We want a rail-mounted six-axis robot workstation in the catalogue for arc welding structural steel. The buyers are small and mid-size fabrication shops that can't find enough welders. Their beams run to 5 m long, 350 x 230 mm in section and about 350 kg, with stiffeners tacked in a few millimetres out of place, so the robot has to find the joint itself. They load by overhead crane. Give me at least 9 m of rail travel, so a second beam can be set down while the first is welded. Include one work stand, good for 500 kg. I expect 200 stations a year.

The arm should reach 1.8 m from its vertical axis to the wrist and carry 12 kg on the tool flange, centred 100 mm in front of it. The torch should come back to the same spot within 0.2 mm. Traverse at 15 m/min or better. It must weld at 400 A with 1.2 mm wire from standard 15 kg spools. The hall gives us 400 V three-phase, 30 kW, plus gas and compressed air. Expect grinding dust and spatter everywhere. Any stop button has to kill motion and arc even if the controller has hung, and we'll need to pass ISO 10218.

Customers install it themselves on floors that can be 20 mm out over the length. Nothing in the delivery may be longer than 7 m, and the whole station without the beam must stay under 2.6 t. They also do their own repairs, so wearing parts should come from any industrial dealer. We'd list it at about $75,000, so it has to cost us no more than $45,000 to build. Processes and suppliers are up to you.

## Design

**1. Why the arm travels**

The middle of the beam lies 1.35 m from the arm's axis. A fixed arm of 2.01 m reach covers 2 × √(2.01² − 1.35²) = 3.0 m of it, not 5 m. An overhead gantry would cover it, but would stand in the crane's way. So the arm rides on a floor rail.

Two 6 m beds, joined end to end, meet the 7 m delivery limit. They give 10.74 m between buffers. Overtravel dogs trip 55 mm before each buffer, which leaves 10.63 m.

**2. What rides along**

With the cabinet and welder on the floor, seven motors' leads, the torch's water and the welding lead would all flex in a long drag chain. I put both on the carriage. The chain then holds 13 leads: five mains cores, four welding-return cores, two signal leads, air and gas. The price is a carriage of about 1,000 kg (estimate).

The chain's radius is 90 mm. The 12 mm return cores lie 10 mm further out, so they bend to 100 / 12 = 8.3 diameters.

**3. A straight rail without a 6 m milling machine**

Each bed has two 100 x 150 x 6 box tubes, with feet every 1,425 mm. If half the carriage's weight, 5 kN, stands on one guide block at mid-span, the tube sags 5,000 × 1,425³ / (48 × 210,000 × 8.85×10⁶) = 0.16 mm. Filling the tubes with concrete would damp them, but adds 0.088 × 0.138 × 24 m × 2,400 = 700 kg and breaks the mass limit.

Milling the seats would need a 6 m portal mill for 400 beds a year. Instead, rails and rack lie on 5 mm of steel-filled epoxy, poured against a ground master on the stress-relieved bed. The cost aim decides this. Twenty M20 levelling feet take up the floor.

**4. Driving the carriage**

A 1.5 kW servo, a 20:1 gearbox and a 30-tooth pinion move 200 mm a turn, so 2,000 rpm gives 20 m/min. Rated thrust is 4,000 N, or 4 m/s² on 1,000 kg. Stopping takes 0.333² / (2 × 4) = 14 mm, plus 27 mm in an assumed 80 ms of reaction. That fits in the 55 mm, with the rotor's inertia too, as peak thrust would brake 2,250 kg as hard.

Peak thrust is 9,000 N. The drive plate passes it by form, between the ends of a 3 mm deep seat with 0.06 mm of play. The teeth push apart with 9,000 × tan 20° / cos 19.5° = 3.5 kN, which two M8 screws in a draw block hold. The same screws set the backlash.

The pinion wears, so it is a stock one, bored to 32 mm and keyed by the dealer. A recess for its end washer would make it a special part. So the washer lies below it, and the screw's head still clears the cross members by 10 mm.

**5. Six axes against their loads**

Links of 195, 800, 175 and 1,000 mm reach 195 + 800 + √(1,000² + 175²) = 2,010 mm. With estimated link masses and no cables, the stretched arm loads J2 with 9.81 × (50×0.40 + 42×0.90 + 8×0.70 + 19×1.45 + 7×1.80 + 12×2.03) = about 1,255 N m.

| Axis | Needs | Rated | Drive |
|---|---|---|---|
| J1 | 160°/s in 0.56 s with about 220 kg m², motor's inertia left out | 1,100 N m | 3 kW, spur pair and hollow cycloidal, 135:1 |
| J2 | 1,255 N m | 1,500 | 3 kW, cycloidal, 141:1 |
| J3 | about 375 N m | 500 | 1.5 kW, cycloidal, 121:1 |
| J4 | 12 × 9.81 × 0.212 = 25 N m, and a little for wrist and forearm | 70 | 400 W, spur pair and hollow strain wave, 90:1 |
| J5 | 25, and about 3 for the wrist | 34 | 200 W, belt and strain wave, 80:1 |
| J6 | 12 kg up to 0.17 m off axis | 20 | 200 W, belt, strain wave and bevels, 60:1 |

From J1 to J4 the reducers' own bearings carry the links. Base, turret and upper arm are ductile iron for stiffness. Elbow, forearm and wrist are A356, because an iron forearm would weigh 2.6 times as much at 1.45 m from J2.

At 200 a year these shapes suit sand casting; die-casting tools would not pay back. That asks for draft, cored rooms and 3 mm of machining stock. From J1 to J4 a pilot centres each joint and a diamond pin clocks it, so pilot and pin don't fight over the distance.

**6. A clear way for the torch cable**

A torch cable slung outside could catch on the stiffeners. Motors at the wrist would block its middle, so both wrist motors lie 52 mm below the forearm's axis and drive by belts. The 20 mm cable and its 24 mm power pin pass a 37 mm sleeve, a 36 mm tube, the open fork and the hollow flange. A line-laser sensor on the torch looks just ahead of the arc.

**7. Current, dust and stopping**

Source and water-cooled torch are rated 500 A. At 400 A and 34 V the source draws about 16 kW at 85% efficiency. All motors at rated power add 9.8 kW, or 11 kW with their losses, and cooler and 24 V supplies 0.8 kW: about 28 kW.

Folded 3 mm covers shield the rails, and L-shaped connectors reach round their lips to the deck. The cabinet has sealed doors and filtered air. A safety relay opens both contactors, removes the drives' torque and breaks the brakes' 24 V without the controller.

**8. The stand**

Three bearers of 60 x 100 x 4 tube span 795 mm. If one took all 500 kg, it would see 4,905 × 795 / 4 / 32,500 = 30 MPa. Bare steel strips on them take the weld current back.

**Making**
- Bed, riser, stand: sawn tube and laser-cut plate, welded. The deck's seats are milled.
- Rail covers, trays, cabinet: laser-cut and folded sheet.
- Links: sand-cast, then milled and bored.
- Gears, but for the bought rail pinion and bevel pair and those in the reducers: turned, hobbed, teeth hardened. Sleeves, flange and adapter: turned.
- Pinion guard: printed in PA12, as 200 a year don't pay for a mould.
- Bought: servos, reducers, size 30 rails and blocks, module 2 racks and pinion, chain, welder, feeder, torch, sensor, controls.

**Assembly and service**
1. Weld, stress-relieve, straighten and drill the beds; level and join them.
2. Pour the seats, paint, fit rails and racks, slide on the blocks.
3. Fit covers, bolted end plates, deck, rail drive, chain and riser.
4. Build the arm from the base up. Fit the wrist motors with their belts, then plug them through the forearm's hatch.
5. Mount torch, feeder, cabinet and deck units; lay cables; pin each arm axis at zero, with J5's belt cover and the torch off, and calibrate.
6. In service, the end plates come off to free the blocks, filter mats change from outside, and encoder batteries change with the plugs in.

**Check**
- Travel 9 m: met, 10.63 m. Traverse 15 m/min: met, 20.
- Reach 1.8 m: met, 2.01 m.
- 12 kg at 100 mm: met on every axis with estimated masses. J2 and J5 are closest, at 1,255 of 1,500 and 28 of 34 N m. What J2 has to spare would hold 25 kg of cables 1 m out.
- Return within 0.2 mm, and finding the joint: to be tested. As drawn, J6's bevels alone let the arc play 0.16 × 39.5 / 36 = 0.18 mm, so their shim must be chosen to take most of that out.
- 400 A: met by rating, 500 A; for how long at a stretch isn't shown, so source and torch need a stated duty cycle. 15 kg spools: met; one 300 mm across clears the wire's guide by 14 mm. 30 kW: met, about 28 kW at most, as no weld runs every motor at rated power.
- Beam size and 500 kg stand: met; the travel exceeds 5 m, 350 mm fits on the 795 mm bearers, and one sees 30 MPa of S235's 235.
- Dust and spatter: to be tested.
- Stop without the controller: met by the wiring. ISO 10218: missed, and still to be assessed. Whoever sets down the second beam works within the travelling arm's reach, so the hall's fence must have two zones, and a safety-rated limit on the rail must keep the arm out of the one being loaded; where the zones part, what senses the carriage there and how it is wired have to be worked out, as the safety relay's six inputs are all taken. The model that follows has neither this limit nor the solid stops for J2 and J3 asked for below, and mustn't be released without them.
- Floor 20 mm out: met; each foot raises the bed 12 mm or lowers it more than 10. Installing by the customer: not shown; a guide to rejoining and levelling the beds has to be written and tried.
- Longest piece 7 m: met, 6 m, once the rails and the trough that bridge the beds' joint are off, or 6.7 m if the tray that stands past the first bed's end stays on. Mass 2.6 t: to be weighed; estimates run from 2.3 t up to the limit, so all masses have to be summed before release, solid stops included. If they pass 2.6 t, the 25 mm deck must get lighter.
- Dealer parts: met for rails, blocks, racks, rail pinion, belts, bearings and seals. Met for the chain's glide bars, with some work: they are plain 20 x 15 mm HDPE strip, which a plastics dealer saws to length, and the shop drills and taps three M6 holes after the old bar. Missed for the J1 and J4 spur gears, which we make; may these four, which run enclosed in grease, come from us as spares? Open for torch cable, drag chain, bevels and reducers, whose dealers have to be named.
- $45,000: not costed; every piece has to be priced before we list it. Poured seats, sand castings, sawn tube and bought drives serve it.

Trade-offs I accept, unless marked open or missed:
- J5's four screws hold 4 × 9,000 × 0.15 × 0.012 = 65 N m by friction. The peak is 74, so two pins take the rest.
- The torch cable bends to about R 65 at J5's ends (estimate), so it is a wearing part. Whether its hoses and liner stand 3.3 diameters is open: the torch's maker must say, or J5's ±130° must shrink.
- J6's motor must also turn whenever J5 moves.
- Only J1 has a solid stop on the arm; software limits the other arm axes. A fault there could run J2 or J3 past its range and tear hoses and leads, so both must get solid stops too: missed. Where lugs and buffers fit at shoulder and elbow, and what they and the castings must take from the loaded arm at full speed, has to be worked out; they add some mass. They don't shorten its reach, so the fence must stand clear of the stretched arm and its torch.

design.py (build123d, millimetres) builds the pieces and their assembly, and ends with product, the parts list, where each made piece names the folder of its shop programs. Part 1 of 7:

FILE: design.py
"""Rail-mounted six-axis arc welding station: bed, carriage, cabinet, arm, welding gear, trestle and work."""

import math
from bisect import bisect
from collections import namedtuple
from functools import cache
from itertools import accumulate

from build123d import *


# ---------------------------------------------------------------- Arm: axes and pose
BASE_Z = 710  # floor to the arm's foot
SHOULDER_OUT, SHOULDER_UP, UPPER_ARM, ELBOW_UP, FOREARM, WRIST = 195, 422, 800, 175, 1000, 112
POSE = {"J1": -98, "J2": 26, "J3": 28, "J4": 35, "J5": 25, "J6": 52.5}  # from upright, forearm level along the rail
LIMITS = {"J1": (-165, 165), "J2": (-80, 135), "J3": (-155, 81), "J4": (-180, 180), "J5": (-130, 130), "J6": (-360, 360)}
STOCK, DRAFT, LEAD_IN = 3, 2, 1  # machining stock and draft of the castings; chamfer of their seats
PITCH = {3: 0.5, 4: 0.7, 5: 0.8, 6: 1, 8: 1.25, 10: 1.5, 12: 1.75, 16: 2, 20: 2.5}
CLEAR = {3: 3.4, 4: 4.5, 5: 5.5, 6: 6.6, 8: 9, 10: 11, 12: 13.5, 16: 18}
SINK = {4: 8, 5: 10, 6: 11, 8: 15}  # counterbores
SLIP = 0.04  # play of a spigot, taken off its diameter
CORD, THIN_CORD = 3, 1.5  # O-rings
GROOVE = {CORD: (4, 2.3), THIN_CORD: (2, 1.15)}  # width and depth: the cord is squeezed by 23%

# ---------------------------------------------------------------- Drives
Servo = namedtuple("Servo", "frame plate pilot pilot_h pcd screw stator brake cap shaft collar reach key end_screw cord")
SERVO_3KW = Servo(130, 12, 110, 5, 145, 8, 112, 38, 35, 22, 10, 45, 6, 8, CORD)
SERVO_1500W = SERVO_3KW._replace(stator=84)
SERVO_200W = Servo(60, 7, 50, 3, 70, 5, 60, 30, 24, 14, 15, 23, 5, 5, 0)
SERVO_400W = SERVO_200W._replace(stator=80, reach=28, cord=THIN_CORD)
# A reducer's flange seats on z = 0, with its pilot below and its output above.
Reducer = namedtuple("Reducer", "pilot depth flange flange_t pcd count screw nose out_d out_z out_pcd out_count out_screw shaft bore ratio")
J1_GEAR = Reducer(200, 14, 250, 25, 228, 12, 10, 66, 170, 74, 136, 9, 12, 90, 66, 36.75)
J2_GEAR = Reducer(186, 44, 236, 22, 214, 16, 10, 30, 150, 40, 116, 12, 12, 36, 0, 141)
J3_GEAR = Reducer(126, 32, 166, 20, 150, 12, 8, 26, 104, 35, 76, 8, 10, 36, 0, 121)
J4_GEAR = Reducer(140, 40, 175, 14, 158, 12, 6, 24, 118, 30, 88, 12, 6, 64, 46, 50)
WRIST_GEAR = Reducer(70, 16, 90, 8, 80, 8, 4, 13, 56, 24, 24, 4, 6, 18, 0, 80)
J6_RATIO = 50
# A dowel clocks each reducer's case, and another its output: their diameter, and their angles between the screws.
Clocking = namedtuple("Clocking", "d case output")
CLOCKING = {J1_GEAR: Clocking(8, 0, 180), J2_GEAR: Clocking(8, 281.25, 15), J3_GEAR: Clocking(6, 75, 22.5), J4_GEAR: Clocking(6, 180, 15)}
DOWEL_L = {6: 16, 8: 20}
# Where a pilot centres, the dowel beside it is a diamond pin, relieved along the radius: width of its two lands, angle of its flats, interference of its shank (H7/p6)
DIAMOND_LAND, DIAMOND_FLANK, DIAMOND_PRESS = {4: 0.8, 6: 1, 8: 1.2}, 30, 0.02
DIAMOND_PINS = {"Diamond pin 6x16": (6, DOWEL_L[6], DOWEL_L[6] // 2), "Diamond pin 8x20": (8, DOWEL_L[8], DOWEL_L[8] // 2),
                "J5 diamond pin": (8, DOWEL_L[8], 6), "Flange dowel": (4, 16, 10)}  # diameter, length, and length of the head that stands out
# Each axis is at its zero where a pin passes a reamed hole in both links
J1_ZERO, J5_ZERO, J6_ZERO = (0, -178), (49, 0), (0, 42)
ZERO_PLUG, ZERO_PLUG_HEAD = (4.5, 8), (7, 1)  # diameter and length of its stem, and of its head
Spur = namedtuple("Spur", "module teeth width")
J1_WHEEL, J1_PINION = Spur(2, 88, 20), Spur(2, 24, 24)
J4_WHEEL, J4_PINION = Spur(1.5, 54, 12), Spur(1.5, 30, 14)
J1_CENTRES = J1_WHEEL.module * (J1_WHEEL.teeth + J1_PINION.teeth) / 2
J4_CENTRES = J4_WHEEL.module * (J4_WHEEL.teeth + J4_PINION.teeth) / 2
BACKLASH = 0.08  # taken off each wheel's tooth
J1_INPUT_OUT, J1_INPUT_PCD, J4_INPUT_OUT, J4_INPUT_PCD = 30, 78, 48, 55  # hollow input shafts: length past the seat, bolt circle
BEVEL_MODULE, BEVEL_PINION, BEVEL_WHEEL, BEVEL_FACE = 1.5, 40, 48, 10
PULLEY_TEETH, BELT_PITCH, BELT_W, PULLEY_W = 24, 5, 9, 14

# ---------------------------------------------------------------- Base
FOOT, FOOT_T, FOOT_BOLTS, DOWEL_X, DOWEL_Y = 370, 25, 320, 170, 132
DRUM_D, DRUM_H, DRUM_WALL = 380, 150, 30
WEB_Z, PAD_Z, PAD_D = 55, 84, 192  # the web that carries the J1 reducer
BOX_X, BOX_W, BOX_H, BOX_WALL = -270, 250, 135, 12
PORT_W, PORT_H, PORT_Z = 190, 80, 68  # opening behind the connector plate
J1_SLEEVE_D, J1_SLEEVE_BORE, J1_SLEEVE_RIM = 60, 52, 80
STOP_X, STOP_PIN = -222, (40, 40, 16, 25)  # J1 stop: diameter, height, thread and its length

# ---------------------------------------------------------------- Turret
J1_SEAT = PAD_Z - 4 + J1_GEAR.out_z
DISC = [(0, J1_SEAT - 10), (186, J1_SEAT - 10), (186, 174), (176, 186), (125, 209), (60, 226), (0, 229)]
GEAR_ROOM_D, GEAR_ROOM_Z, J1_MOTOR_Z = 186, 208, 238
PINION_ROOM_D, PINION_ROOM_Z, PINION_ROOM_WALL = 56, 180, 10
BARREL_D, J2_SEAT, J2_MOTOR_Y = 250, -35, 40
# Rows of a sculpted body: place along it, its two sides across, its two sides in depth, fullness, widest line.
TOWER = [(170, 20, 172, -66, 66, 3, 0), (215, 50, 188, -56, 58, 3, 0), (270, 72, 226, -38, 44, 3.5, 0), (330, 84, 268, -31, 36, 4, 0), (400, 95, 295, -29, 34, 4, 0)]
TOWER_POCKET = (138, 250, 74, -18)  # x, z, width, floor
SPOOL_PAD_Z, SPOOL_PAD_Y = 218, 130
DOG_X, DOG_W = 222, 52  # J1 stop lug

# ---------------------------------------------------------------- Upper arm
ARM_MID = -120
ARM_ROWS = [(-116, -116, 116, -150, -82, 5, ARM_MID), (10, -116, 116, -150, -82, 5, ARM_MID), (130, -92, 86, -160, -80, 4, ARM_MID),
            (270, -78, 58, -165, -80, 3.5, ARM_MID), (480, -74, 46, -166, -84, 3.5, ARM_MID), (660, -72, 58, -164, -92, 3.5, ARM_MID),
            (790, -88, 88, -158, -99, 5, ARM_MID), (888, -88, 88, -158, -99, 5, ARM_MID)]
ARM_ROOM = [(45, -40, 40, -138, -104, 3, ARM_MID), (130, -74, 68, -147, -94, 4, ARM_MID), (270, -65, 45, -152, -93, 3.5, ARM_MID),
            (480, -61, 33, -153, -97, 3.5, ARM_MID), (660, -59, 45, -151, -105, 3.5, ARM_MID), (720, -50, 44, -149, -112, 3, ARM_MID),
            (775, -28, 28, -146, -117, 3, ARM_MID - 6)]
Hub = namedtuple("Hub", "z pad inner floor outer room cover")
J3_SEAT = -60
J2_HUB = Hub(0, 176, J2_SEAT - J2_GEAR.out_z + 5, -100, -156, 146, 176)
J3_HUB = Hub(UPPER_ARM, 128, J3_SEAT - J3_GEAR.out_z + 4, -114, -163, 102, 132)
ARM_PAD_X, ARM_PADS, ARM_CLIP_Y = -10, (210, 430, 660), -170
ARM_THREADS = [(ARM_PAD_X + x, z) for x in (-22, 22) for z in ARM_PADS]  # the rear row takes the harness clips

# ---------------------------------------------------------------- Elbow
J3_BARREL_D, J3_MOTOR_Y = 180, 4
J4_BARREL_D, J4_BACK, J4_SEAT, J4_ROOM_DEEP = 184, 176, 266, 72
NECK = [(10, -78, 74, -54, 3, 4, 0), (70, -98, 50, -56, 8, 3.5, 0), (130, -120, -18, -62, 38, 3, 0), (180, -139, -68, -64, 56, 3, 0), (226, -146, -96, -44, 44, 3, 0)]
NECK_POCKET = (128, 76, 56, -46)  # x, z, width, floor
FEEDER_PAD_Z, FEEDER_PAD_HOLES = 108, [(x, y) for x in (4, 44) for y in (-42, -14)]
J4_SLEEVE_D, J4_SLEEVE_BORE, J4_SLEEVE_RIM = 42, 37, 56
J4_PLUGS = [(0, -50), (-45, 18)]  # to fill and to vent

# ---------------------------------------------------------------- Forearm and wrist
FLANGE_X, FLANGE_D, FLANGE_T, FLANGE_PCD, FLANGE_PILOT = 314, 184, 16, 168, 116
SIDE, WINDOW, WINDOW_X = 68, 53, 775  # half width over the prongs, half width between them, centre of the window's round end
FLANGE_SCREW_ANGLES = (22.5, 67.5, 100, 115)  # each way from the top: beside and above the belly, where a straight driver passes the casting
# Both wrist motors lie in a belly under the axis, which stays free for the torch cable
FORE_ROWS = [(FLANGE_X + 6, -64, 64, -64, 64, 2, 0), (390, -63, 63, -72, 62, (2.2, 2.6), 0), (480, -77, 77, -132, 67, (4.5, 7), 0), (560, -77, 77, -132, 70, (5, 7), 0),
             (710, -77, 77, -132, 70, (5, 7), 0), (850, -76, 76, -84, 61, (5, 6), 0), (990, -76, 76, -70, 68, 5, 0), (1057, -76, 76, -70, 68, 5, 0)]
FORE_ROOM = [(FLANGE_X - 40, -55, 55, -55, 55, 2, 0), (FLANGE_X + 16, -55, 55, -55, 55, 2, 0), (392, -54, 54, -62, 54, (2.2, 2.6), 0), (485, -55, 55, -118, 59, (4, 7), 0),
             (540, -58, 58, -118, 62, (4.5, 7), 0), (680, -58, 58, -118, 62, (4.5, 7), 0), (719, -56, 56, -118, 61, (4.5, 7), 0)]
BELT_CENTRES, MOTOR_DROP, COVER_TILT = {1: 440, -1: 370}, 52, 7  # J5 on the left, J6 on the right; belts of 1000 and 860
HATCH, HATCH_X, HATCH_Z, HAND_HOLE = (226, 116, 3), 597, -127, (190, 84, 15)  # under the motors' plugs
HATCH_SCREWS = [(x, y) for x in (-96, -32, 32, 96) for y in (-50, 50)]
GUIDE_TUBE, GUIDE_TUBE_X, LEAD_HOLE = (40, 2), (301, 727), (25, 480)  # diameter and wall; its ends; diameter and place of the motor leads' way out
TUBE_SEAL, J4_DISC_WEB = (GUIDE_TUBE[0], 47, 4), 15  # the tube's rear end slides in a lip seal, which sits in the J4 disc's web
WRIST_LEAD_PITCH, WRIST_LEAD_WAY = 5.2, (1, 0, -0.6)  # the four leads in that hole
LEAD_GROMMET_WAIST, LEAD_GROMMET_LIPS = 26, ((33, 2), (28, 1))  # diameter and thickness of the outer and the inner lip
MOUTH_X, MOUTH_D = 731, 48  # the wall that shuts the motors' room off from the fork, and its hole
TORCH_CABLE_D, LINER_R, BOW_RISE, BOW_END = 20, 150, 41, 50  # the cable's bow in the fork: radius, steepest angle, and its end past the wrist's centre
MOTOR_PORT, MOTOR_PLATE, PLATE_SCREWS = (68, 64), (104, 72, 5), (86, 44)
GASKET_T, COVER_WALL = 1, 4
COVER_ROWS = [(452, -55, 55, -33, 35, 3, -2), (560, -57, 57, -34, 36, 3.5, -2), (680, -57, 57, -34, 36, 3.5, -2),
              (850, -50, 50, -34, 36, 3, -2), (950, -52, 52, -34, 36, 3.5, -2), (1056, -56, 56, -34, 36, 3.5, -2)]
COVER_SCREWS = [(x, s * z) for x, z in ((490, 36), (745, 41), (960, 42)) for s in (1, -1)]
WRIST_ROWS = [(-43, -52, 52, -43, 43, 6, 0), (4, -52, 52, -43, 43, 6, 0), (45, -50, 50, -49, 49, 2.6, 0), (66, -50, 50, -50, 50, 2, 0), (82, -50, 50, -50, 50, 2, 0)]
WRIST_D, WRIST_SIDE, WRIST_FRONT, SLOT_Y, SLOT_FLOOR = 100, 48, 75, (-21, 26), 16
WRIST_WALL, WRIST_PLUG = 5.5, (40, 47)  # between the cable slot and the bevel gears' grease room; x and z of its two plugs
GUARD_SEAT, GUARD_BORE, GUARD_SEAL, WRIST_CAP = 38, 31, (35, 42, 4), (40, 4)
GUARD_PRESS, BEVEL_PRESS = 0.07, 0.06  # interference of the gear guard (H7/u6) and under the bevel wheel's ground bore (H7/t6)
J5_SPIGOT, J5_DOWELS, J5_DOWEL_OUT = 44, [(0, 16), (0, -16)], DIAMOND_PINS["J5 diamond pin"][2]  # a round dowel and a diamond pin
J6_BEARING, J6_BEARING_X, SIDE_BEARING = (50, 80, 13), 57, (50, 65, 7)
J6_NUT, J6_THREAD, J6_SHIM, J6_KEY, NOSE_NIP = (70, 11), 1.5, (48, 60, 0.5), (6, 12, 3.5), 0.2  # the key's side, length and depth in the shaft
NOSE_L, NOSE_PCD, TOOL_D, TOOL_BORE, TOOL_PCD = 29, 89, 60, 40, 50
ADAPTER_D, ADAPTER_T, ADAPTER_PCD = 96, 12, 80
COVER_RIM_T, COVER_CROWN = 4, 9  # the round covers on the upper arm's hubs

# ---------------------------------------------------------------- Welding gear on the arm
FEEDER_X, FEEDER_Y, FEEDER_H = (-250, -14), (-62, -50, 36, 80), 142
POWER_PIN_D = 24  # the torch cable's end fitting, which passes wrist, guide tube and J4 sleeve
FEEDER_PLATE_T, INSULATOR_T, FEEDER_SCREWS = 8, 4, [(x, y) for x in (-225, -120) for y in (-32, 20)]
SPOOL_D, SPOOL_W, SPOOL_Z, SPOOL_Y, SPINDLE_D, SPINDLE_PCD = 260, 100, 405, 262, 50, 70
SPOOL_BRACKET_W, SPOOL_BRACKET_T = 96, 8
MOUNT_L, HOLDER_L, NECK_D, NECK_L, NECK_BEND, NECK_R, NOZZLE_L = 56, 55, 20, 280, 22, 80, 75
CLAMP_Z, CLAMP_T, CLAMP_SCREWS, SENSOR_SCREWS = 165, 20, 30, 52
SENSOR, SENSOR_Z, SENSOR_MOUNT_T = (78, 92, 44), 240, 8
STICK_OUT, SENSOR_SWING, SENSOR_SLOT = 15, 10, 5.6  # free wire; the sensor's adjustment each way, and the width of its slots
ARC_Y = NECK_R * (1 - math.cos(math.radians(NECK_BEND))) + (NOZZLE_L + STICK_OUT) * math.sin(math.radians(NECK_BEND))
ARC_Z = NECK_L + NECK_R * math.sin(math.radians(NECK_BEND)) + (NOZZLE_L + STICK_OUT) * math.cos(math.radians(NECK_BEND))
SENSOR_TILT = -math.degrees(math.atan2(ARC_Y, ARC_Z - SENSOR_Z))  # the sensor leads the torch, and looks at the seam just ahead of the arc
HARNESS_D, HOSE_PACK_D, SENSOR_LEAD_D, WELD_LEAD_D = 20, 36, 8, 20  # the welding leads outside the chain are of 120 mm2
MOTOR_LEADS = (10, 10, 8, 5, 5, 5)  # J1 to J6: four cores of 2.5, 1.5 and 0.5 mm2
HARNESS_POST, WIRE_GUIDE = (0, -112, 207, 105), (-128, -120, 66)  # place and height; place on the spindle

# ---------------------------------------------------------------- Bed: two standard beds of 6 m, end to end
BED_X, BED_L, BEDS = -3000, 6000, 2
BEAM_Y, BEAM_Z, BEAM = 410, 145, (100, 150, 6, 9)  # box section: width, height, wall, corner
BEAM_TOP, BEAM_IN, BEAM_OUT = BEAM_Z + BEAM[1] / 2, BEAM_Y - BEAM[0] / 2, BEAM_Y + BEAM[0] / 2
CROSS, CROSS_Z, CROSS_X = (100, 60, 4, 6), 112, [300 + 1350 * k for k in range(5)]
FOOT_PLATE, FOOT_X, FOOT_Y = (100, 176, 15), [150 + 1425 * k for k in range(5)], 500
GUIDE_Y, STRIP = 420, (65, 12)  # flush with the beam's outer face, where it backs the cover
# Each welded bed is stress-relieved, straightened to BED_BOW and blasted. The seats of both rails and of the rack, each with its reference shoulder,
# are poured on the bare steel in steel-filled epoxy against one ground master, and the paint comes last. No machine here mills 6 m
BEDDING, BEDDING_W, BEDDING_SHOULDER, BED_BOW = 5, (20, 32), 4, 1  # thickness, width inward and outward of the rail's middle, height of the shoulder
GUIDE_Z, GUIDE_L, GUIDE_PITCH, GUIDE_W, GUIDE_H = BEAM_TOP + STRIP[1] + BEDDING, 4000, 80, 28, 45  # size 30 profile rail
RACK_L, RACK_SIDE, RACK_Z, RACK_BACK, RACK_SCREW_PITCH, RACK_DOWELS, RACK_SEAT = 2000, 24, 170, BEAM_IN - BEDDING, 250, (62.5, 1937.5), (25, 20)
RAIL_PINION, HELIX, RACK_PITCH, RAIL_RATIO = Spur(2, 30, 26), math.degrees(math.acos(0.3 * math.pi)), 20 / 3, 20
SHEET_T, SHEET_L, SHEET_GAP, SHEET_SCREWS = 2, 2000, 2, (200, 1000, 1800)
GUARD_TOP, GUARD_LOW, GUARD_W, GUARD_LIP, GUARD_T, GUARD_SCREW_Z, GUARD_SCREWS = 320, 196, 88, 14, 3, 206, range(100, SHEET_L, 450)
RACK_GUARD_Y, RACK_GUARD_SCREW_Y = (326, 393), 381
END_PLATE_T, BUFFER_Y, BUFFER_Z, BUFFER = 15, 340, 290, (50, 50, 10)
END_SCREWS = [(0, -40), (0, 40)]  # in the plate that is welded into each beam's end
FISH_PLATE, NUT_PLATE, FISH_SCREWS, FISH_DOWEL = (300, 90, 10), (120, 50, 15), (50, 110), 80
CHAIN_Y, CHAIN_W, CHAIN_H, CHAIN_PITCH, CHAIN_R, CHAIN_Z, CHAIN_LOOP_X, CHAIN_LINKS, CHAIN_SIDE, CHAIN_PIN = 712, 135, 60, 80, 90, 215, -2530, (59, 17), 8, 18
# The leads in the chain: diameter, place from its middle, and layer, outward in the loop. A shelf and a divider in every second link part mains,
# signals, welding return and hoses. The mains are five single cores; the return is four of 35 mm2, which bend to 8.3 diameters
MAINS, RETURNS, CHAIN_LAYER, CHAIN_DIVIDER_Y, SEPARATOR = ("L1", "L2", "L3", "N", "PE"), ("R1", "R2", "R3", "R4"), 10, 14, (8, 2)
CHAIN_LEADS = {**{core: (8, 10 * k - 40, -CHAIN_LAYER) for k, core in enumerate(MAINS)}, "safety": (8, 26, -CHAIN_LAYER), "network": (6, 38, -CHAIN_LAYER),
               **{core: (12, 16 * k - 48, CHAIN_LAYER) for k, core in enumerate(RETURNS)}, "air": (8, 32, CHAIN_LAYER), "gas": (8, 48, CHAIN_LAYER)}
BUSBAR, BUSBAR_X, BUSBAR_Z, BUSBAR_PITCH, BUSBAR_H = (190, 44, 10), 2700, 135, 28, 45  # joins the four to the lead from the work
BUSBAR_SCREWS = [(x, 0) for x in (-84, 84)]
TRAY_X, TRAY_W, TRAY_H, TRAYS, TRAY_SCREWS, TRAY_ARM_L = -3700, 147, 55, 6, (950, 1960), 340
# From where the upper run lies down, it glides in a trough of twice its height: on the lower run, and past the fixed end on glide bars
LOW_TRAYS, TROUGH_H, GLIDE_BAR, TROUGH_WINDOW, TROUGH_WINDOW_X = 2, 125, (20, 15), (250, 120, 15), 325
# Each bar lies on a steel ledge, is fixed at its middle and grows toward both ends in slots
GLIDE_L, GLIDE_GAP, GLIDE_SCREW_PITCH, GLIDE_SLOT, LEDGE = 1000, 4, 350, 12, (20, 20, 3)
TRAY_ARM, FIXED_END = (100, 60, 6, 9), 5  # section of the arms, and the one that holds the chain's fixed end
TRAY_Z = CHAIN_Z - CHAIN_H / 2 - SHEET_T

# ---------------------------------------------------------------- Carriage
DECK_X, DECK_Y, DECK_Z, DECK_T = (-1150, 560), (-470, 540), 350, 25
DECK_SEAMS = (-900, 300)  # the middle plate has all the seats and fits the router; a wing is strapped to each of its ends
STRAP, STRAP_Y, STRAP_SCREWS, STRAP_NOTCH = (160, 80, 25), 140, [(x, y) for x in (-60, -22, 22, 60) for y in (-22, 22)], (96, 35)  # the straps pass through notches in the end plates
DECK_SEAT = 3  # depth of the milled, bare seats: four below for the connectors, and those of riser and rail drive on top
SEAT_Z = DECK_Z - DECK_SEAT
BLOCK_X, SHOE, SHOE_FOOT, SHOE_POST = (-830, 230), (100, 130), 20, 50  # the L-shaped connectors
SHOE_Y = GUIDE_Y + 30 - SHOE[1] + SHOE_POST / 2
DRIVE_X, DRIVE_PLATE, DRIVE_SCREWS, DRIVE_SLOT, DRIVE_PLAY = 60, (220, 180, 18), (180, 140), 17.5, 0.06  # the plate slides between the flanks of its seat
GEARBOX_PCD, GEARBOX_PILOT, THICK_WASHER = 160, 115, (13, 30, 6)
DRAW_BLOCK, DRAW_GAP, DRAW_Z, DRAW_SCREWS, DRAW_BLOCK_SCREWS = (150, 30, 25), 4, 10, [(-60, 0), (60, 0)], [(-30, 0), (30, 0)]
DRIVE_Y = RACK_BACK - RACK_SIDE + RAIL_PINION.module - RACK_PITCH * RAIL_PINION.teeth / 2 / math.pi
DRAW_Y = DRIVE_Y + DRIVE_PLATE[1] / 2 + DRAW_GAP + DRAW_BLOCK[1] / 2
GEARBOX_TOP, GEARBOX_NOSE, GEARBOX_SHOULDER, GEARBOX_NOSE_PCD = 72, 118, 159, 62  # above and below its seat
RISER, RISER_FOOT, RISER_TOP, RISER_SCREWS = (300, 300, 10, 20), (400, 23), (380, 24), 352  # foot and top are faced after welding
RISER_HOLE, RISER_SPIGOT = 200, (196, 2)  # the deck's hole, and what the facing leaves of the foot in it
RISER_DOWELS = [(-RISER_SCREWS / 2, 0), (RISER_SCREWS / 2, 0)]
CHAIN_ARM, CHAIN_ARM_X = (90, 330, 15), -1105
Unit = namedtuple("Unit", "x y w d h")
WELDER, COOLER, CLEANER, OILER = Unit(140, -315, 500, 200, 345), Unit(-480, 380, 400, 220, 330), Unit(460, -40, 110, 150, 250), Unit(380, 440, 110, 110, 190)
PAYOFF_X, PAYOFF_Y, PAYOFF_D, HOOD_D, PAYOFF_H, HOOD_H = -1000, 395, 220, 290, 115, 165
LIMIT_SWITCHES = [(BLOCK_X[0] - 105, 228), (BLOCK_X[1] + 105, 228)]
SWITCH_GAP, SWITCH_DOG, SWITCH_DOG_TOP, OIL_HOLE = 2.5, (30, 20, 50), 315, (215, 262)  # a dog trips its switch 55 before the buffers are met

# ---------------------------------------------------------------- Cabinet
CABINET_X, CABINET_Y, CABINET = -810, -311, (530, 499, 950)  # middle, front of the frame, size
FLOOR_T, RETURN, DOOR_DEEP, SPLIT_Z, PANEL_W = 4, 30, 18, 376, 110
FRAME_W, SILL_Z, DOOR_SEAL_W, BACK_SEAL, SEAL_SQUEEZE = 40, 15, 8, (24, 2), 1  # the back's seal: width, and thickness as fitted
ROOF_NOTCH, DOOR_LIFT = 32, (120, 22)  # the roof's eave stops short of the hinges; a door lifts off when opened so far, by so much
CLINCH_HOLE = 5.4  # for a self-clinching nut M4
RAILS_Z = (FLOOR_T + FRAME_W / 2, SPLIT_Z, CABINET[2] - SHEET_T - FRAME_W / 2)
PANEL_HOLES, LOCKS = {"switch": 879, "stop": 800, "lamp": 728}, ((187, 648), (59, 180))
PLATE, PLATE_Z, PLATE_GAP = (450, 720, 4), 540, 30  # mounting plate; the gap behind it is as wide open as the air's outlets
MODULES = {"Power module": [(-180, 230, 80, 200, 180)], "Two axis drive": [(x, 230, 80, 200, 180) for x in (-90, 0, 90)], "Rail axis drive": [(180, 230, 80, 200, 180)],
           "Controller": [(-110, -10, 200, 130, 110)], "Supply": [(x, -10, 60, 130, 115) for x in (45, 115)], "Safety relay": [(185, -10, 60, 100, 110)],
           "Mains filter": [(-175, -220, 70, 170, 80)], "Contactor": [(-95, -220, 55, 90, 100)], "Terminal block": [(-20, -220, 60, 120, 50)],
           "Welder breaker": [(125, -275, 55, 90, 75)], "Welder contactor": [(190, -275, 55, 90, 100)], "Branch breaker": [(60, -275, 55, 90, 75)]}
BRAKE_BOARD, BRAKE_BOARD_AT, BATTERY_BOARD, BATTERY_BOARD_AT, BOARD_T, BOARD_GAP = (160, 90), (125, -150), (76, 64), (50, 0), 2.0, 8
BATTERY_COVER, BATTERY_WINDOW, BATTERY_COVER_SCREWS = (96, 94, 3), (80, 68, 2), [(x, y) for x in (-30, 30) for y in (-40.5, 40.5)]
RAIL_BATTERY_AT, PLATE_STUD, BACK_STUD = (-88, -322), (12, -325), (48, 112)  # the rail encoder's cells, behind the lower door; earth studs
FANS, OUTLETS, FAN_SCREWS, AIR_HOLE, FILTER_HOOD, GRILLE_T = [(-130, 110), (130, 110)], [(-90, 790), (90, 790)], 105, 114, (150, 24), 4  # each opening lies behind a filter mat
RESISTOR, RESISTOR_AT = (80, 240, 60), (0, 470)  # outside, on the back
SIDE_GLANDS, BACK_GLANDS = [(360, 428), (420, 428), (400, 90), (340, 90), (280, 90), (220, 90)], [(0, 80), (0, 145)]
PENDANT, PENDANT_AT = (180, 250, 48), (-5, 150)  # it lies in a tray on the roof
RATING_PLATE, RATING_PLATE_AT = (100, 70, 1), (80, 895)  # on the left side
CONSOLE, CONSOLE_AT = (500, 360, 1000), (-4900, -300)  # past the bed's end, out of the torch's reach
HOSE_HOOK, DOOR_OPENS = (74, 550, 150), {"upper": 169.8, "lower": 164.9}  # place on the right side and length; degrees
PORT_PLATE, POWER_PORT, SIGNAL_PORT = (232, 118, 5), (-72, 0), (-22, 0)
HOUSING, HOUSING_SCREWS, HOUSING_CUT, HOUSING_H, HOOD_TOP = (43, 93, 4.5), (32, 83), (35, 60), 29, 105  # rectangular connector of size 10 B

# ---------------------------------------------------------------- Trestle and work
TRESTLE_X, TRESTLE_Y, TRESTLE = -405, -1760, (2280, 915, 515)
LEG, TIE, BEARER, GUSSET, CAP_T = (120, 60, 4, 6), (60, 60, 4, 6), (60, 100, 4, 6), (80, 6), 3
CONTACT_STRIP = (50, 6)  # bare, on each bearer: the work and the earth clamp lie on it
WORK_X, WORK_Y, WORK, WORK_T, STIFFENERS = -2075, -1520, (5040, 350, 230), 10, 7


# ================================================================ Features that many pieces share
UP = (Align.CENTER, Align.CENTER, Align.MIN)
DOWN = (Align.CENTER, Align.CENTER, Align.MAX)
PX, NX, PY, NY, PZ, NZ = (1, 0, 0), (-1, 0, 0), (0, 1, 0), (0, -1, 0), (0, 0, 1), (0, 0, -1)
UPRIGHT = Plane((0, 0, 0), x_dir=PZ, z_dir=PY)
Holes = namedtuple("Holes", "plane points d depth kind sink")
Round = namedtuple("Round", "plane d depth inner lead fit")
Flat = namedtuple("Flat", "plane w h r depth")


def face(origin, normal):
    """A plane that looks out of the metal; its x is the piece's x, or y where it looks along x."""
    return Plane(origin, x_dir=PY if normal[0] else PX, z_dir=normal)


def ring(pcd, count, start=0):
    return [(pcd / 2 * math.cos(a), pcd / 2 * math.sin(a)) for a in (math.radians(start + 360 * k / count) for k in range(count))]


def corners(w, h):
    return [(x * w / 2, y * h / 2) for x in (-1, 1) for y in (-1, 1)]


def facing(points):
    """The same places on the face that lies against this one."""
    return [(x, -y) for x, y in points]


def case_dowel(g):
    return ring(g.pcd, 1, CLOCKING[g].case)


def output_dowel(g):
    return ring(g.out_pcd, 1, CLOCKING[g].output)


def plain(plane, points, d, depth, sink=None):
    """Through holes; sink is a counterbore's diameter and depth."""
    return Holes(plane, points, d, depth, "through", sink)


def tapped(plane, points, d, depth, through=False):
    return Holes(plane, points, d, depth, "tapped through" if through else "tapped", None)


def reamed(plane, points, d, depth, through=False):
    return Holes(plane, points, d, depth, "reamed through" if through else "reamed", None)


def dowel_hole(plane, points, g):
    """Takes half of one of a reducer's dowels."""
    return reamed(plane, points, CLOCKING[g].d, DOWEL_L[CLOCKING[g].d] / 2 + 2)


def pilot_hole(row):
    """Diameter and full depth of the drilling under a thread or a reamed hole."""
    if row.kind.startswith("tapped"):
        return round(row.d - PITCH[row.d] + 0.001, 1), row.depth + 2 * PITCH[row.d]
    return row.d - 0.2, row.depth + 0.5


def bore(plane, d, depth, inner=0, lead=0, fit=False):
    """A machined bore; inner is the diameter within which the casting is already open."""
    return Round(plane, d, depth, inner, lead, fit)


def seat(plane, d, depth, inner=0):
    """An H7 bore with a lead-in."""
    return Round(plane, d, depth, inner, LEAD_IN, True)


def faced(plane, d, stock=STOCK + 2, inner=0):
    """A round machined face."""
    return Round(plane.offset(stock), d, stock, inner, 0, False)


def flat(plane, w, h, r=10, stock=STOCK + 2):
    """A rectangular machined face."""
    return Flat(plane.offset(stock), w, h, r, stock)


def turned(profile, plane=Plane.XY):
    """A solid of revolution about the plane's z, from (radius, height) corners."""
    with BuildPart(mode=Mode.PRIVATE) as part:
        with BuildSketch(Plane(plane.origin, x_dir=plane.x_dir, z_dir=-plane.y_dir)):
            Polygon(*profile, align=None)
        revolve(axis=Axis(plane.origin, plane.z_dir))
    return part.part


def rod(plane, d, length):
    return Solid.make_cylinder(d / 2, length, plane)


def boss(plane, d, height, edge=3):
    """A drafted round boss with a rounded edge."""
    with BuildPart(mode=Mode.PRIVATE) as part:
        add(Solid.make_cone(d / 2 + height * math.tan(math.radians(DRAFT)), d / 2, height, plane))
        fillet(part.edges().filter_by(GeomType.CIRCLE).sort_by(Axis(plane.origin, plane.z_dir))[-1], edge)
    return part.part


def pad(plane, w, h, r, height, draft=DRAFT):
    """A drafted rectangular boss, w by h at its foot."""
    with BuildPart(mode=Mode.PRIVATE) as part:
        with BuildSketch(plane):
            RectangleRounded(w, h, r)
        extrude(amount=height, taper=draft)
    return part.part


def slab(parting, w, h):
    """A block, w by h on the parting, that narrows both ways: it gives upright stock its draft."""
    with BuildPart(mode=Mode.PRIVATE) as part:
        with BuildSketch(parting):
            Rectangle(w, h)
        extrude(amount=250, both=True, taper=1.2)
    return part.part


def spot(plane, x, y):
    return plane.shift_origin(plane.from_local_coords((x, y, 0)))


def drill(*rows):
    """Cuts rows of holes in the part being built. Blind ones end in the drill's point."""
    tools = []
    for row in rows:
        top = [(0, 0.01), (row.sink[0] / 2, 0.01), (row.sink[0] / 2, -row.sink[1]), (row.d / 2, -row.sink[1])] if row.sink else [(0, 0.01), (row.d / 2, 0.01)]
        if row.kind.endswith("through"):
            end = [(row.d / 2, -row.depth - 0.01), (0, -row.depth - 0.01)]
        else:
            d, deep = pilot_hole(row)
            end = [(row.d / 2, -row.depth), (d / 2, -row.depth), (d / 2, -deep), (0, -deep - 0.3 * d)]
        tool = turned(top + end)
        tools += [row.plane.location * Pos(x, y) * tool for x, y in row.points]
    add(tools, mode=Mode.SUBTRACT)


def machine(*cuts):
    """Cuts faces, bores and openings in the part being built."""
    for cut in cuts:
        if isinstance(cut, Flat):
            with BuildSketch(cut.plane) as outline:
                RectangleRounded(cut.w, cut.h, cut.r)
            extrude(outline.sketch, amount=cut.depth, dir=-cut.plane.z_dir, mode=Mode.SUBTRACT)
        else:
            r, inner = cut.d / 2, cut.inner / 2
            mouth = [(r + cut.lead, 0), (r, -cut.lead)] if cut.lead else [(r, 0)]
            add(turned([(inner, 0), *mouth, (r, -cut.depth), (inner, -cut.depth)], cut.plane), mode=Mode.SUBTRACT)


def broken(profile, size=0.5):
    """A turned profile with its outside corners chamfered."""
    points, out = [Vector(*p) for p in profile], []
    turn = sum(a.cross(b).Z for a, b in zip(points, points[1:] + points[:1]))
    for a, b, c in zip(points[-1:] + points, points, points[1:] + points[:1]):
        u, v = (b - a).normalized(), (c - b).normalized()
        outside = b.X > 0 and u.cross(v).Z * math.copysign(1, turn) > 0.99
        out += [b - u * size, b + v * size] if outside else [b]
    return [(round(p.X, 3), round(p.Y, 3)) for p in out]


def gear_outline(gear, helix=0, past=0.1):
    """Involute teeth of 20 degrees, with a tooth on +x; the tips reach past the blank's rim."""
    slant = math.cos(math.radians(helix))
    pitch, pressure = gear.module * gear.teeth / 2 / slant, math.atan(math.tan(math.radians(20)) / slant)
    base, root, tip = pitch * math.cos(pressure), pitch - 1.25 * gear.module, pitch + gear.module + past
    involute = lambda a: math.tan(a) - a
    half = lambda r: math.pi / 2 / gear.teeth - BACKLASH / 2 / pitch + involute(pressure) - involute(math.acos(min(base / r, 1)))
    at = lambda r, a: Vector(r * math.cos(a), r * math.sin(a))
    edges, step = [], 2 * math.pi / gear.teeth
    for k in range(gear.teeth):
        rise, fall = ([at(r, k * step + s * half(r)) for r in (root, pitch, tip)] for s in (-1, 1))
        edges += [Edge.make_three_point_arc(*rise), Edge.make_line(rise[2], fall[2]), Edge.make_three_point_arc(*fall[::-1]),
                  Edge.make_line(fall[0], at(root, (k + 1) * step - half(root)))]
    return Face(Wire(edges))


def cut_teeth(gear, z):
    """Cuts the tooth gaps of a spur gear in the blank being built, from z upward."""
    with BuildSketch(Plane.XY.offset(z - 1)) as gaps:
        Circle(gear.module * (gear.teeth / 2 + 3))
        add(gear_outline(gear), mode=Mode.SUBTRACT)
    extrude(gaps.sketch, amount=gear.width + 2, mode=Mode.SUBTRACT)


def key_top(d, key):
    return d / 2 + 0.45 * key


def keyway(d, key, z, length):
    """Cuts a keyway on +x of a bore."""
    add(Solid.make_box(key_top(d, key) + 0.1, key, length, Plane((0, -key / 2, z))), mode=Mode.SUBTRACT)


def fitted_key(d, key, z, length):
    """Adds a parallel key on +x of a shaft."""
    add(Solid.make_box(key_top(d, key) - d / 4, key - SLIP, length, Plane((d / 4, (SLIP - key) / 2, z))))


# ================================================================ Sculpted bodies
def section(x, y0, y1, z0, z1, n, mid, slope, side):
    """The outline across X at x: y0 to y1 wide at height mid, z0 to z1 high. n: 2 an ellipse, 3 full, 6 nearly square; (above, below) if they differ. Both halves lean in from mid by slope, the draft."""
    y, half, edges = (y0 + y1) / 2, (y1 - y0) / 2, []
    for high, power in zip((z1 - mid, z0 - mid), n if isinstance(n, tuple) else (n, n)):
        if abs(high) < 1e-6:
            edges.append(Edge.make_line((x, y1, mid), (x, y0, mid)))
            continue
        lean = min(slope * abs(high), 0.6 * half)
        turns = [k * math.pi / 400 for k in range(401)]
        rise = [abs(math.sin(t)) ** (2 / power) if 0 < k < 400 else 0 for k, t in enumerate(turns)]
        fine = [Vector(x, y + (half - lean * r) * math.copysign(abs(math.cos(t)) ** (2 / power), math.cos(t)), mid + high * r) for t, r in zip(turns, rise)]
        run = [0, *accumulate((b - a).length for a, b in zip(fine, fine[1:]))]
        spots = [(bisect(run, s := run[-1] * k / 12) - 1, s) for k in range(1, 12)]
        points = [fine[0], *(fine[i] + (fine[i + 1] - fine[i]) * ((s - run[i]) / (run[i + 1] - run[i])) for i, s in spots), fine[-1]]
        ways = [Vector(0, -lean, way * high).normalized() * (run[-1] / 12) for way in (1, -1)]
        edges.append(Edge.make_spline(points, ways, parameters=list(range(13)), scale=False))
    return Wire([edges[side < 0], Edge.make_line((x, y0, mid), (x, y1, mid))] if side else edges)


def rounded(s, depth, how):
    """Rows that close the end s over depth: a "dome", a barrel about "y" or "z" (which narrows at its tip, for draft), or "flat" with an edge of that radius."""
    x, y0, y1, z0, z1, n, mid = s
    y, out = (y0 + y1) / 2, []
    for f in (0.12, 0.2, 0.3, 0.4, 0.5, 0.6, 0.7, 0.8, 0.87, 0.93, 0.97, 0.99, 1):
        fy, fz = {"dome": (f, f), "y": (1, f), "z": (f, 1 - (1 - f) ** 4 * 1.3), "flat": (1, 1)}[how]
        edge = abs(depth) * (1 - f) * (how == "flat")
        out.append((x + depth * (1 - math.sqrt(1 - f * f)), y + (y0 - y) * fy + edge, y + (y1 - y) * fy - edge, mid + (z0 - mid) * fz + edge, mid + (z1 - mid) * fz - edge, n, mid))
    return out


def even(rows):
    """Rows at even steps, on curves that pass through the given ones and never overshoot them: a loft through uneven sections bulges."""
    flat = [(*r[:5], *(r[5] if isinstance(r[5], tuple) else (r[5], r[5])), r[6]) for r in rows]
    steps = [math.hypot(b[0] - a[0], max(abs(v - u) for u, v in zip(a[1:5], b[1:5]))) for a, b in zip(flat, flat[1:])]
    rates = [[(v - u) / h for u, v in zip(a, b)] for a, b, h in zip(flat, flat[1:], steps)]
    slopes = [rates[0], *([2 * p * q / (p + q) if p * q > 0 else 0 for p, q in zip(a, b)] for a, b in zip(rates, rates[1:])), rates[-1]]
    out, count = [], min(max(round(sum(steps) / 15), 20), 40)
    for i in range(count):
        s, k = i * sum(steps) / (count - 1), 0
        while k < len(steps) - 1 and s > steps[k]:
            s, k = s - steps[k], k + 1
        t, h = s / steps[k], steps[k]
        r = [(1 + 2 * t) * (1 - t) ** 2 * a + t * (1 - t) ** 2 * h * p + t * t * (3 - 2 * t) * b + t * t * (t - 1) * h * q for a, b, p, q in zip(flat[k], flat[k + 1], slopes[k], slopes[k + 1])]
        out.append((*r[:5], (r[5], r[6]), r[7]))
    return out


def laid(rows, wall, start, end, past):
    rows = [(*r[:5], r[5] if len(r) > 5 else 2.5, r[6] if len(r) > 6 else (r[3] + r[4]) / 2) for r in rows]
    if wall:
        slope = lambda k, i: (rows[min(k + 1, len(rows) - 1)][i] - rows[max(k - 1, 0)][i]) / (rows[min(k + 1, len(rows) - 1)][0] - rows[max(k - 1, 0)][0])
        rows = [(r[0], *(r[i] + wall * math.hypot(1, slope(k, i)) * (1 if i % 2 else -1) for i in range(1, 5)), *r[5:]) for k, r in enumerate(rows)]
    for way, how in ((1, start), (-1, end)):
        first, rest = (rows[0], rows[1:]) if way > 0 else (rows[-1], rows[-2::-1])
        first = (first[0] + way * (wall if how else -past * bool(wall)), *first[1:])
        rows = ((rounded(first, way * max(how[0] - wall, 1), how[1]) if how else [first]) + rest)[::way]
    return even(rows)


def body(rows, wall=0.0, start=None, end=None, side=0, past=1.0, draft=1.5, at=Plane.XY):
    """A smooth solid along X through rows (x, y0, y1, z0, z1, n, mid); n and mid may be left off; mid = z0 (a flat bottom) is for solid bodies with square or dome ends only.
    start, end: (depth, "dome", "y", "z" or "flat") closes that end inside the first or last x, round or with an edge radius, and the next row lies further in than depth; None cuts it square and leaves it open.
    With wall: the room inside, which runs past an open end. side: 1 or -1 gives only what lies above or below mid; a room then reaches 1 past it, so that a half shell is the one less the other. at: where X, Y and Z lie."""
    rows = [(*r[:6], r[6] - side * bool(wall)) for r in laid(rows, wall, start, end, past)]
    near = [(rows[max(k - 1, 0)], rows[min(k + 1, len(rows) - 1)]) for k in range(len(rows))]
    steep = [min(math.hypot(1, max(abs(b[1] - a[1]), abs(b[2] - a[2])) / (b[0] - a[0])), 4) for a, b in near]
    return Solid.make_loft([at * section(*r, math.tan(math.radians(draft)) * s, side) for r, s in zip(rows, steep)])


# ================================================================ The arm's castings: outside, cores, machining
BASE_FOOT = face((0, 0, 0), NZ)
BASE_PORT = face((BOX_X, 0, PORT_Z), NX)
PORT_SCREWS = [(x, y) for x in (-106, 0, 106) for y in (-50, 50)]
BASE_CUTS = [
    flat(face(((BOX_X + DRUM_D / 2) / 2, 0, 0), NZ), DRUM_D / 2 - BOX_X + 20, DRUM_D + 20),
    faced(face((0, 0, WEB_Z), NZ), J1_GEAR.out_pcd + 22, inner=J1_GEAR.out_pcd - 24),
    faced(face((0, 0, PAD_Z), PZ), PAD_D + 10, inner=J1_GEAR.out_d - 10),
    bore(face((0, 0, PAD_Z + 5), PZ), J1_GEAR.out_d - 8, 5, J1_SLEEVE_BORE - 12),
    seat(face((0, 0, PAD_Z), PZ), J1_GEAR.out_d, 4, J1_SLEEVE_BORE - 12),
    seat(face((0, 0, PAD_Z - 4), PZ), J1_SLEEVE_RIM, 6, J1_SLEEVE_BORE - 12),
    *[faced(face((x, y, FOOT_T - 2), PZ), 32, 3) for x, y in corners(FOOT_BOLTS, FOOT_BOLTS)],
    faced(face((STOP_X, 0, BOX_H - 2), PZ), 44, 3),
    flat(BASE_PORT, BOX_W + 20, BOX_H + 24, stock=STOCK + 3),
]

BASE_HOLES = [
    plain(BASE_FOOT, corners(FOOT_BOLTS, FOOT_BOLTS), CLEAR[16], FOOT_T - 2),
    reamed(BASE_FOOT, [(DOWEL_X, DOWEL_Y), (DOWEL_X, -DOWEL_Y)], 12, 14),
    plain(face((0, 0, WEB_Z), NZ), ring(J1_GEAR.out_pcd, J1_GEAR.out_count), CLEAR[J1_GEAR.out_screw], PAD_Z - 4 - WEB_Z),
    tapped(face((STOP_X, 0, BOX_H - 2), PZ), [(0, 0)], STOP_PIN[2], BOX_WALL - 2, through=True),
    tapped(BASE_PORT, PORT_SCREWS, 5, 10),
    dowel_hole(face((0, 0, PAD_Z - 4), PZ), facing(output_dowel(J1_GEAR)), J1_GEAR),
    reamed(face((0, 0, DRUM_H), PZ), [J1_ZERO], 6, 12),
    tapped(face((0, 0, FOOT_T), PZ), corners(2 * DOWEL_Y, 2 * DOWEL_X), 10, FOOT_T, through=True),  # for lifting eyes
    plain(face((0, 0, PAD_Z - 9), PZ), ring(260, 4, 45), 7, PAD_Z - 11 - WEB_Z),  # drains
]


@cache
def base_outside():
    inside = DRUM_D / 2 - DRUM_WALL - 6
    with BuildPart() as casting:
        with BuildSketch(Plane.XZ) as section:
            Polygon((0, -STOCK), (DRUM_D / 2 + 2, -STOCK), (DRUM_D / 2 - 2, DRUM_H), (inside + 3, DRUM_H), (inside, PAD_Z - 9),
                    (PAD_D / 2 + 1, PAD_Z - 9), (PAD_D / 2, PAD_Z + STOCK), (0, PAD_Z + STOCK), align=None)
            fillet(section.vertices().filter_by(lambda v: v.X > 1 and v.Y > 1), 4)
        revolve(axis=Axis.Z)
        add(pad(Plane.XY.offset(-STOCK), FOOT, FOOT, 24, FOOT_T + STOCK))
        with BuildPart():
            add(pad(Plane.XY.offset(-STOCK).shift_origin((BOX_X + 70, 0, -STOCK)), 151, BOX_W + 4, 14, BOX_H + STOCK, 1.2))
            with Locations((0, 0, PAD_Z - 9)):
                Cone(inside + 6, inside + 9, DRUM_H, align=UP, mode=Mode.SUBTRACT)
    return casting.part


@cache
def base_core():
    """The room under the web, the cable way up through it, and the connector box."""
    inside = DRUM_D / 2 - DRUM_WALL - 6
    with BuildPart() as core:
        with BuildSketch(Plane.XZ) as section:
            Polygon((0, -30), (inside + 1, -30), (inside - 2, WEB_Z + 2), (90, WEB_Z + 2), (82, WEB_Z - STOCK), (J1_SLEEVE_BORE / 2 + 1, WEB_Z - STOCK),
                    (J1_SLEEVE_BORE / 2 - 1, PAD_Z + 25), (0, PAD_Z + 25), align=None)
            fillet(section.vertices().filter_by(lambda v: v.X > 20 and 0 < v.Y < PAD_Z), 6)
        revolve(axis=Axis.Z)
        with BuildSketch(Plane.XY.offset(BOX_WALL)):
            with Locations((BOX_X + 70, 0)):
                RectangleRounded(108, BOX_W - 2 * BOX_WALL - 4, 10)
            Circle(DRUM_D / 2 - 4, mode=Mode.SUBTRACT)
        extrude(amount=BOX_H - 2 * BOX_WALL)
        with BuildSketch(face((-120, 0, (BOX_WALL + WEB_Z) / 2 + 1), NX)):
            RectangleRounded(150, WEB_Z - BOX_WALL - 6, 10)
        extrude(amount=90)
        with BuildSketch(BASE_PORT.offset(-30)):
            RectangleRounded(PORT_W, PORT_H, 12)
        extrude(amount=60)
    return core.part


def make_base():
    with BuildPart() as base:
        add(base_outside())
        add(base_core(), mode=Mode.SUBTRACT)
        machine(*BASE_CUTS)
        drill(*BASE_HOLES)
    return base.part


J1_FACE = face((0, 0, J1_SEAT), NZ)
J1_MOTOR_FACE = face((-J1_CENTRES, 0, J1_MOTOR_Z), PZ)
J2_FACE = face((SHOULDER_OUT, J2_SEAT, SHOULDER_UP), NY)
J2_MOTOR_FACE = face((SHOULDER_OUT, J2_MOTOR_Y, SHOULDER_UP), PY)
SPOOL_FACE = face((0, SPOOL_PAD_Y, SPOOL_PAD_Z), PZ)
J1_PLUG_FACE, J1_PLUGS, J2_PLUGS = face((0, 0, 220), PZ), [(0, -70), (0, 70)], [(0, -80), (0, 80)]  # to fill and to vent
POST_FACE = face(HARNESS_POST[:3], PZ)
TURRET_CUTS = [
    faced(J1_FACE, 2 * DISC[1][0] + 4, STOCK + 4, inner=J1_GEAR.pilot - 20),
    seat(J1_FACE, J1_GEAR.pilot, J1_GEAR.depth + 1, GEAR_ROOM_D - 20),
    seat(face((0, 0, GEAR_ROOM_Z), NZ), 80, 8, 50),
    flat(J1_MOTOR_FACE, 144, 150),
    seat(J1_MOTOR_FACE, SERVO_3KW.pilot, SERVO_3KW.pilot_h + 1),
    bore(J1_MOTOR_FACE.offset(-SERVO_3KW.pilot_h - 1), PINION_ROOM_D, J1_MOTOR_Z - SERVO_3KW.pilot_h - 1 - PINION_ROOM_Z),
    flat(SPOOL_FACE, 96, 76, stock=6),
    faced(J2_FACE, BARREL_D + 2, inner=J2_GEAR.pilot - 20),
    seat(J2_FACE, J2_GEAR.pilot, J2_GEAR.depth + 2, J2_GEAR.pilot - 22),
    faced(J2_MOTOR_FACE, BARREL_D + 2, inner=SERVO_3KW.pilot - 20),
    seat(J2_MOTOR_FACE, SERVO_3KW.pilot, J2_MOTOR_Y - J2_SEAT - J2_GEAR.depth - 5, SERVO_3KW.pilot - 20),  # right through, in line with the reducer's seat
    *[faced(spot(J1_PLUG_FACE, x, y), 22, 8) for x, y in J1_PLUGS],
    faced(POST_FACE, 22, 10),
]
TURRET_HOLES = [
    tapped(J1_FACE, ring(J1_GEAR.pcd, J1_GEAR.count, 15), J1_GEAR.screw, 18),
    tapped(J1_MOTOR_FACE, ring(SERVO_3KW.pcd, 4, 45), SERVO_3KW.screw, 16),
    tapped(SPOOL_FACE, corners(44, 30), 8, 16),
    tapped(J1_PLUG_FACE, J1_PLUGS, 10, J1_PLUG_FACE.origin.Z - GEAR_ROOM_Z, through=True),
    tapped(J2_FACE, ring(J2_GEAR.pcd, J2_GEAR.count), J2_GEAR.screw, 21),
    tapped(J2_MOTOR_FACE, ring(SERVO_3KW.pcd, 4, 45), SERVO_3KW.screw, 16),
    tapped(J2_MOTOR_FACE, J2_PLUGS, 10, J2_MOTOR_Y - J2_SEAT - J2_GEAR.depth - 6, through=True),
    tapped(POST_FACE, [(0, 0)], 8, 14),
    dowel_hole(J1_FACE, case_dowel(J1_GEAR), J1_GEAR),
    dowel_hole(J2_FACE, case_dowel(J2_GEAR), J2_GEAR),
    reamed(face((0, 0, DISC[3][1] + 2), PZ), [J1_ZERO], 6, DISC[3][1] + 2 - J1_SEAT, through=True),
    tapped(face((0, 0, 204), PZ), [(-105, y) for y in (-105, 105)], 8, 26, through=True),  # for lifting eyes
]


@cache
def turret_outside():
    axis = (SHOULDER_OUT, 0, SHOULDER_UP)
    with BuildPart() as casting:
        with BuildSketch(Plane.XZ) as section:
            Polygon(*DISC, align=None)
            fillet(section.vertices().filter_by(lambda v: v.X > 1 and v.Y > J1_SEAT), 14)
        revolve(axis=Axis.Z)
        add(slab(face((0, 0, J1_SEAT + 94), PY), 500, 200), mode=Mode.INTERSECT)
        add(body(TOWER, at=UPRIGHT))
        add(boss(face(axis, NY), BARREL_D - 2, STOCK - J2_SEAT))
        add(boss(face(axis, PY), BARREL_D - 2 - 2 * (J2_MOTOR_Y + J2_SEAT) * math.tan(math.radians(DRAFT)), J2_MOTOR_Y + STOCK, 10))
        for way in (PY, NY):
            add(pad(face((-J1_CENTRES, 0, J1_MOTOR_Z - 32), way), 138, 74, 8, 68))
            add(pad(face((DOG_X - 30, 0, 172), way), 60, 26, 6, DOG_W / 2))
        add(pad(face((0, 0, SPOOL_PAD_Z - 20), PY), 84, 54, 10, SPOOL_PAD_Y + 30))
    return casting.part


@cache
def turret_cores():
    """The J1 gear room with the relief round it, the J2 grease room and the pocket in the tower, with their prints."""
    low, deep, r, (x, z, w, floor) = J1_SEAT - 45, J2_GEAR.depth + 6, GEAR_ROOM_D / 2, TOWER_POCKET
    relief = [(172, low), (170, J1_SEAT + 14), (164, J1_SEAT + 20), (138, J1_SEAT + 32), (132, J1_SEAT + 28), (130, J1_SEAT - 12), (r + 1.5, J1_SEAT - 12)]
    gear_room = turned([(0, low), *relief, (r, GEAR_ROOM_Z - 3), (r - 3, GEAR_ROOM_Z), (33, GEAR_ROOM_Z), (32, 255), (0, 255)])
    # The relief stops short of the pinion's room, which keeps its floor and wall.
    under = Plane.XY.offset(PINION_ROOM_Z - PINION_ROOM_WALL)
    gear_room -= rod(spot(under, -J1_CENTRES, 0), PINION_ROOM_D + 2 * PINION_ROOM_WALL, 30) - rod(under, J1_GEAR.flange, 30)
    through = SERVO_3KW.pilot / 2 - STOCK
    grease_room = [(0, 30), (J2_GEAR.pilot / 2 - 2, 30), (J2_GEAR.pilot / 2 - 4, 3 - deep), (J2_GEAR.pilot / 2 - 7, -deep), (through, -deep), (through - 1, -105), (0, -105)]
    return gear_room + rod(J1_MOTOR_FACE.offset(-55), 50, 80), turned(grease_room, J2_FACE), boss(face((x, floor + 110, z), NY), w, 110, 10)


def make_turret():
    with BuildPart() as turret:
        add(turret_outside())
        add(turret_cores(), mode=Mode.SUBTRACT)
        machine(*TURRET_CUTS)
        drill(*TURRET_HOLES)
    return turret.part


def hub_face(hub, y, way):
    return face((0, y, hub.z), way)


HUBS = ((J2_HUB, J2_GEAR, J2_SEAT), (J3_HUB, J3_GEAR, J3_SEAT))
UPPER_ARM_CUTS = [
    *[cut for hub, gear, seat_y in HUBS for cut in (
        faced(hub_face(hub, hub.inner, PY), hub.pad + 8, STOCK + 1),
        seat(hub_face(hub, hub.inner, PY), gear.out_d, hub.inner - seat_y + gear.out_z),
        faced(hub_face(hub, hub.outer, NY), hub.cover + 8, STOCK + 1, inner=hub.room - 10),
        faced(hub_face(hub, hub.floor, NY), gear.out_pcd + 2 * gear.out_screw - 2, STOCK + 1, inner=gear.out_pcd - 2 * gear.out_screw - 2))],
]
UPPER_ARM_HOLES = [
    *[row for hub, gear, seat_y in HUBS for row in (
        plain(hub_face(hub, hub.floor, NY), ring(gear.out_pcd, gear.out_count), CLEAR[gear.out_screw], seat_y - gear.out_z - hub.floor),
        tapped(hub_face(hub, hub.outer, NY), ring(hub.cover - 14, 4, 45), 5, 10))],
    tapped(face((0, ARM_CLIP_Y, 0), NY), ARM_THREADS, 6, 28, through=True),
    plain(face((0, -78, 0), PY), [(x, -z) for x, z in ARM_THREADS], CLEAR[6], 34),  # vents of the core
    *[dowel_hole(hub_face(hub, seat_y - gear.out_z, PY), facing(output_dowel(gear)), gear) for hub, gear, seat_y in HUBS],
    *[reamed(hub_face(hub, hub.outer + 6, NY), case_dowel(gear), CLOCKING[gear].d, hub.inner - hub.outer - 14, through=True) for hub, gear, seat_y in HUBS],
]


@cache
def upper_arm_outside():
    with BuildPart() as casting:
        add(body(ARM_ROWS, start=(116, "z"), end=(88, "z"), at=UPRIGHT))
        for hub in (J2_HUB, J3_HUB):
            add(boss(hub_face(hub, ARM_MID + 5, PY), hub.pad, hub.inner + STOCK - ARM_MID - 5))
            add(boss(hub_face(hub, ARM_MID - 5, NY), hub.cover, ARM_MID - 5 - hub.outer + STOCK))
        add([pad(face((ARM_PAD_X, ARM_CLIP_Y + 16, z), NY), 66, 22, 8, 16) for z in ARM_PADS])
    return casting.part


@cache
def upper_arm_core():
    """One core from hub to hub, with a print through each cover's opening."""
    with BuildPart() as core:
        add(body(ARM_ROOM, at=UPRIGHT))
        for hub in (J2_HUB, J3_HUB):
            deep = hub.floor + STOCK - hub.outer + 30
            add(boss(hub_face(hub, hub.floor + STOCK - 2 * STOCK - deep, PY), hub.room, deep))
    return core.part


def make_upper_arm():
    with BuildPart() as arm:
        add(upper_arm_outside())
        add(upper_arm_core(), mode=Mode.SUBTRACT)
        machine(*UPPER_ARM_CUTS)
        drill(*UPPER_ARM_HOLES)
    return arm.part


J3_FACE, J3_MOTOR_FACE = face((0, J3_SEAT, 0), NY), face((0, J3_MOTOR_Y, 0), PY)
J4_FACE, J4_REAR = face((J4_SEAT, 0, ELBOW_UP), PX), face((J4_BACK, 0, ELBOW_UP), NX)
J4_MOTOR_FACE = spot(J4_REAR, J4_CENTRES, 0)
FEEDER_FACE = face((0, 0, FEEDER_PAD_Z), PZ)
ELBOW_CLIP = spot(J4_REAR, -40, -48)
J3_PLUG_FACE, J3_PLUGS = face((-81, -21, 0), NX), [(0, -25), (0, 25)]  # to fill and to vent
ELBOW_CUTS = [
    faced(J3_FACE, J3_BARREL_D + 4, 8, inner=J3_GEAR.pilot - 20),
    seat(J3_FACE, J3_GEAR.pilot, J3_GEAR.depth + 2, J3_GEAR.pilot - 30),
    faced(J3_MOTOR_FACE, J3_BARREL_D + 4, 12, inner=SERVO_1500W.pilot - 20),
    seat(J3_MOTOR_FACE, SERVO_1500W.pilot, J3_MOTOR_Y - J3_SEAT - J3_GEAR.depth - 12, SERVO_1500W.pilot - 20),  # right through, in line with the reducer's seat
    faced(J4_FACE, J4_BARREL_D + 12, STOCK + 5, inner=J4_GEAR.pilot - 30),
    seat(J4_FACE, J4_GEAR.pilot, J4_GEAR.depth + 2, J4_GEAR.pilot - 36),
    flat(spot(J4_REAR, 9, -33), 222, 132, stock=STOCK + 5),
    bore(J4_REAR, 46, J4_SEAT - J4_BACK - J4_ROOM_DEEP + 2),
    seat(J4_REAR, 55, 7, 30),
    seat(J4_MOTOR_FACE, SERVO_400W.pilot, 44),
    flat(spot(FEEDER_FACE, 22, -28), 92, 84, stock=7),
    *[faced(spot(J3_PLUG_FACE, x, y), 22, 10) for x, y in J3_PLUGS],
]
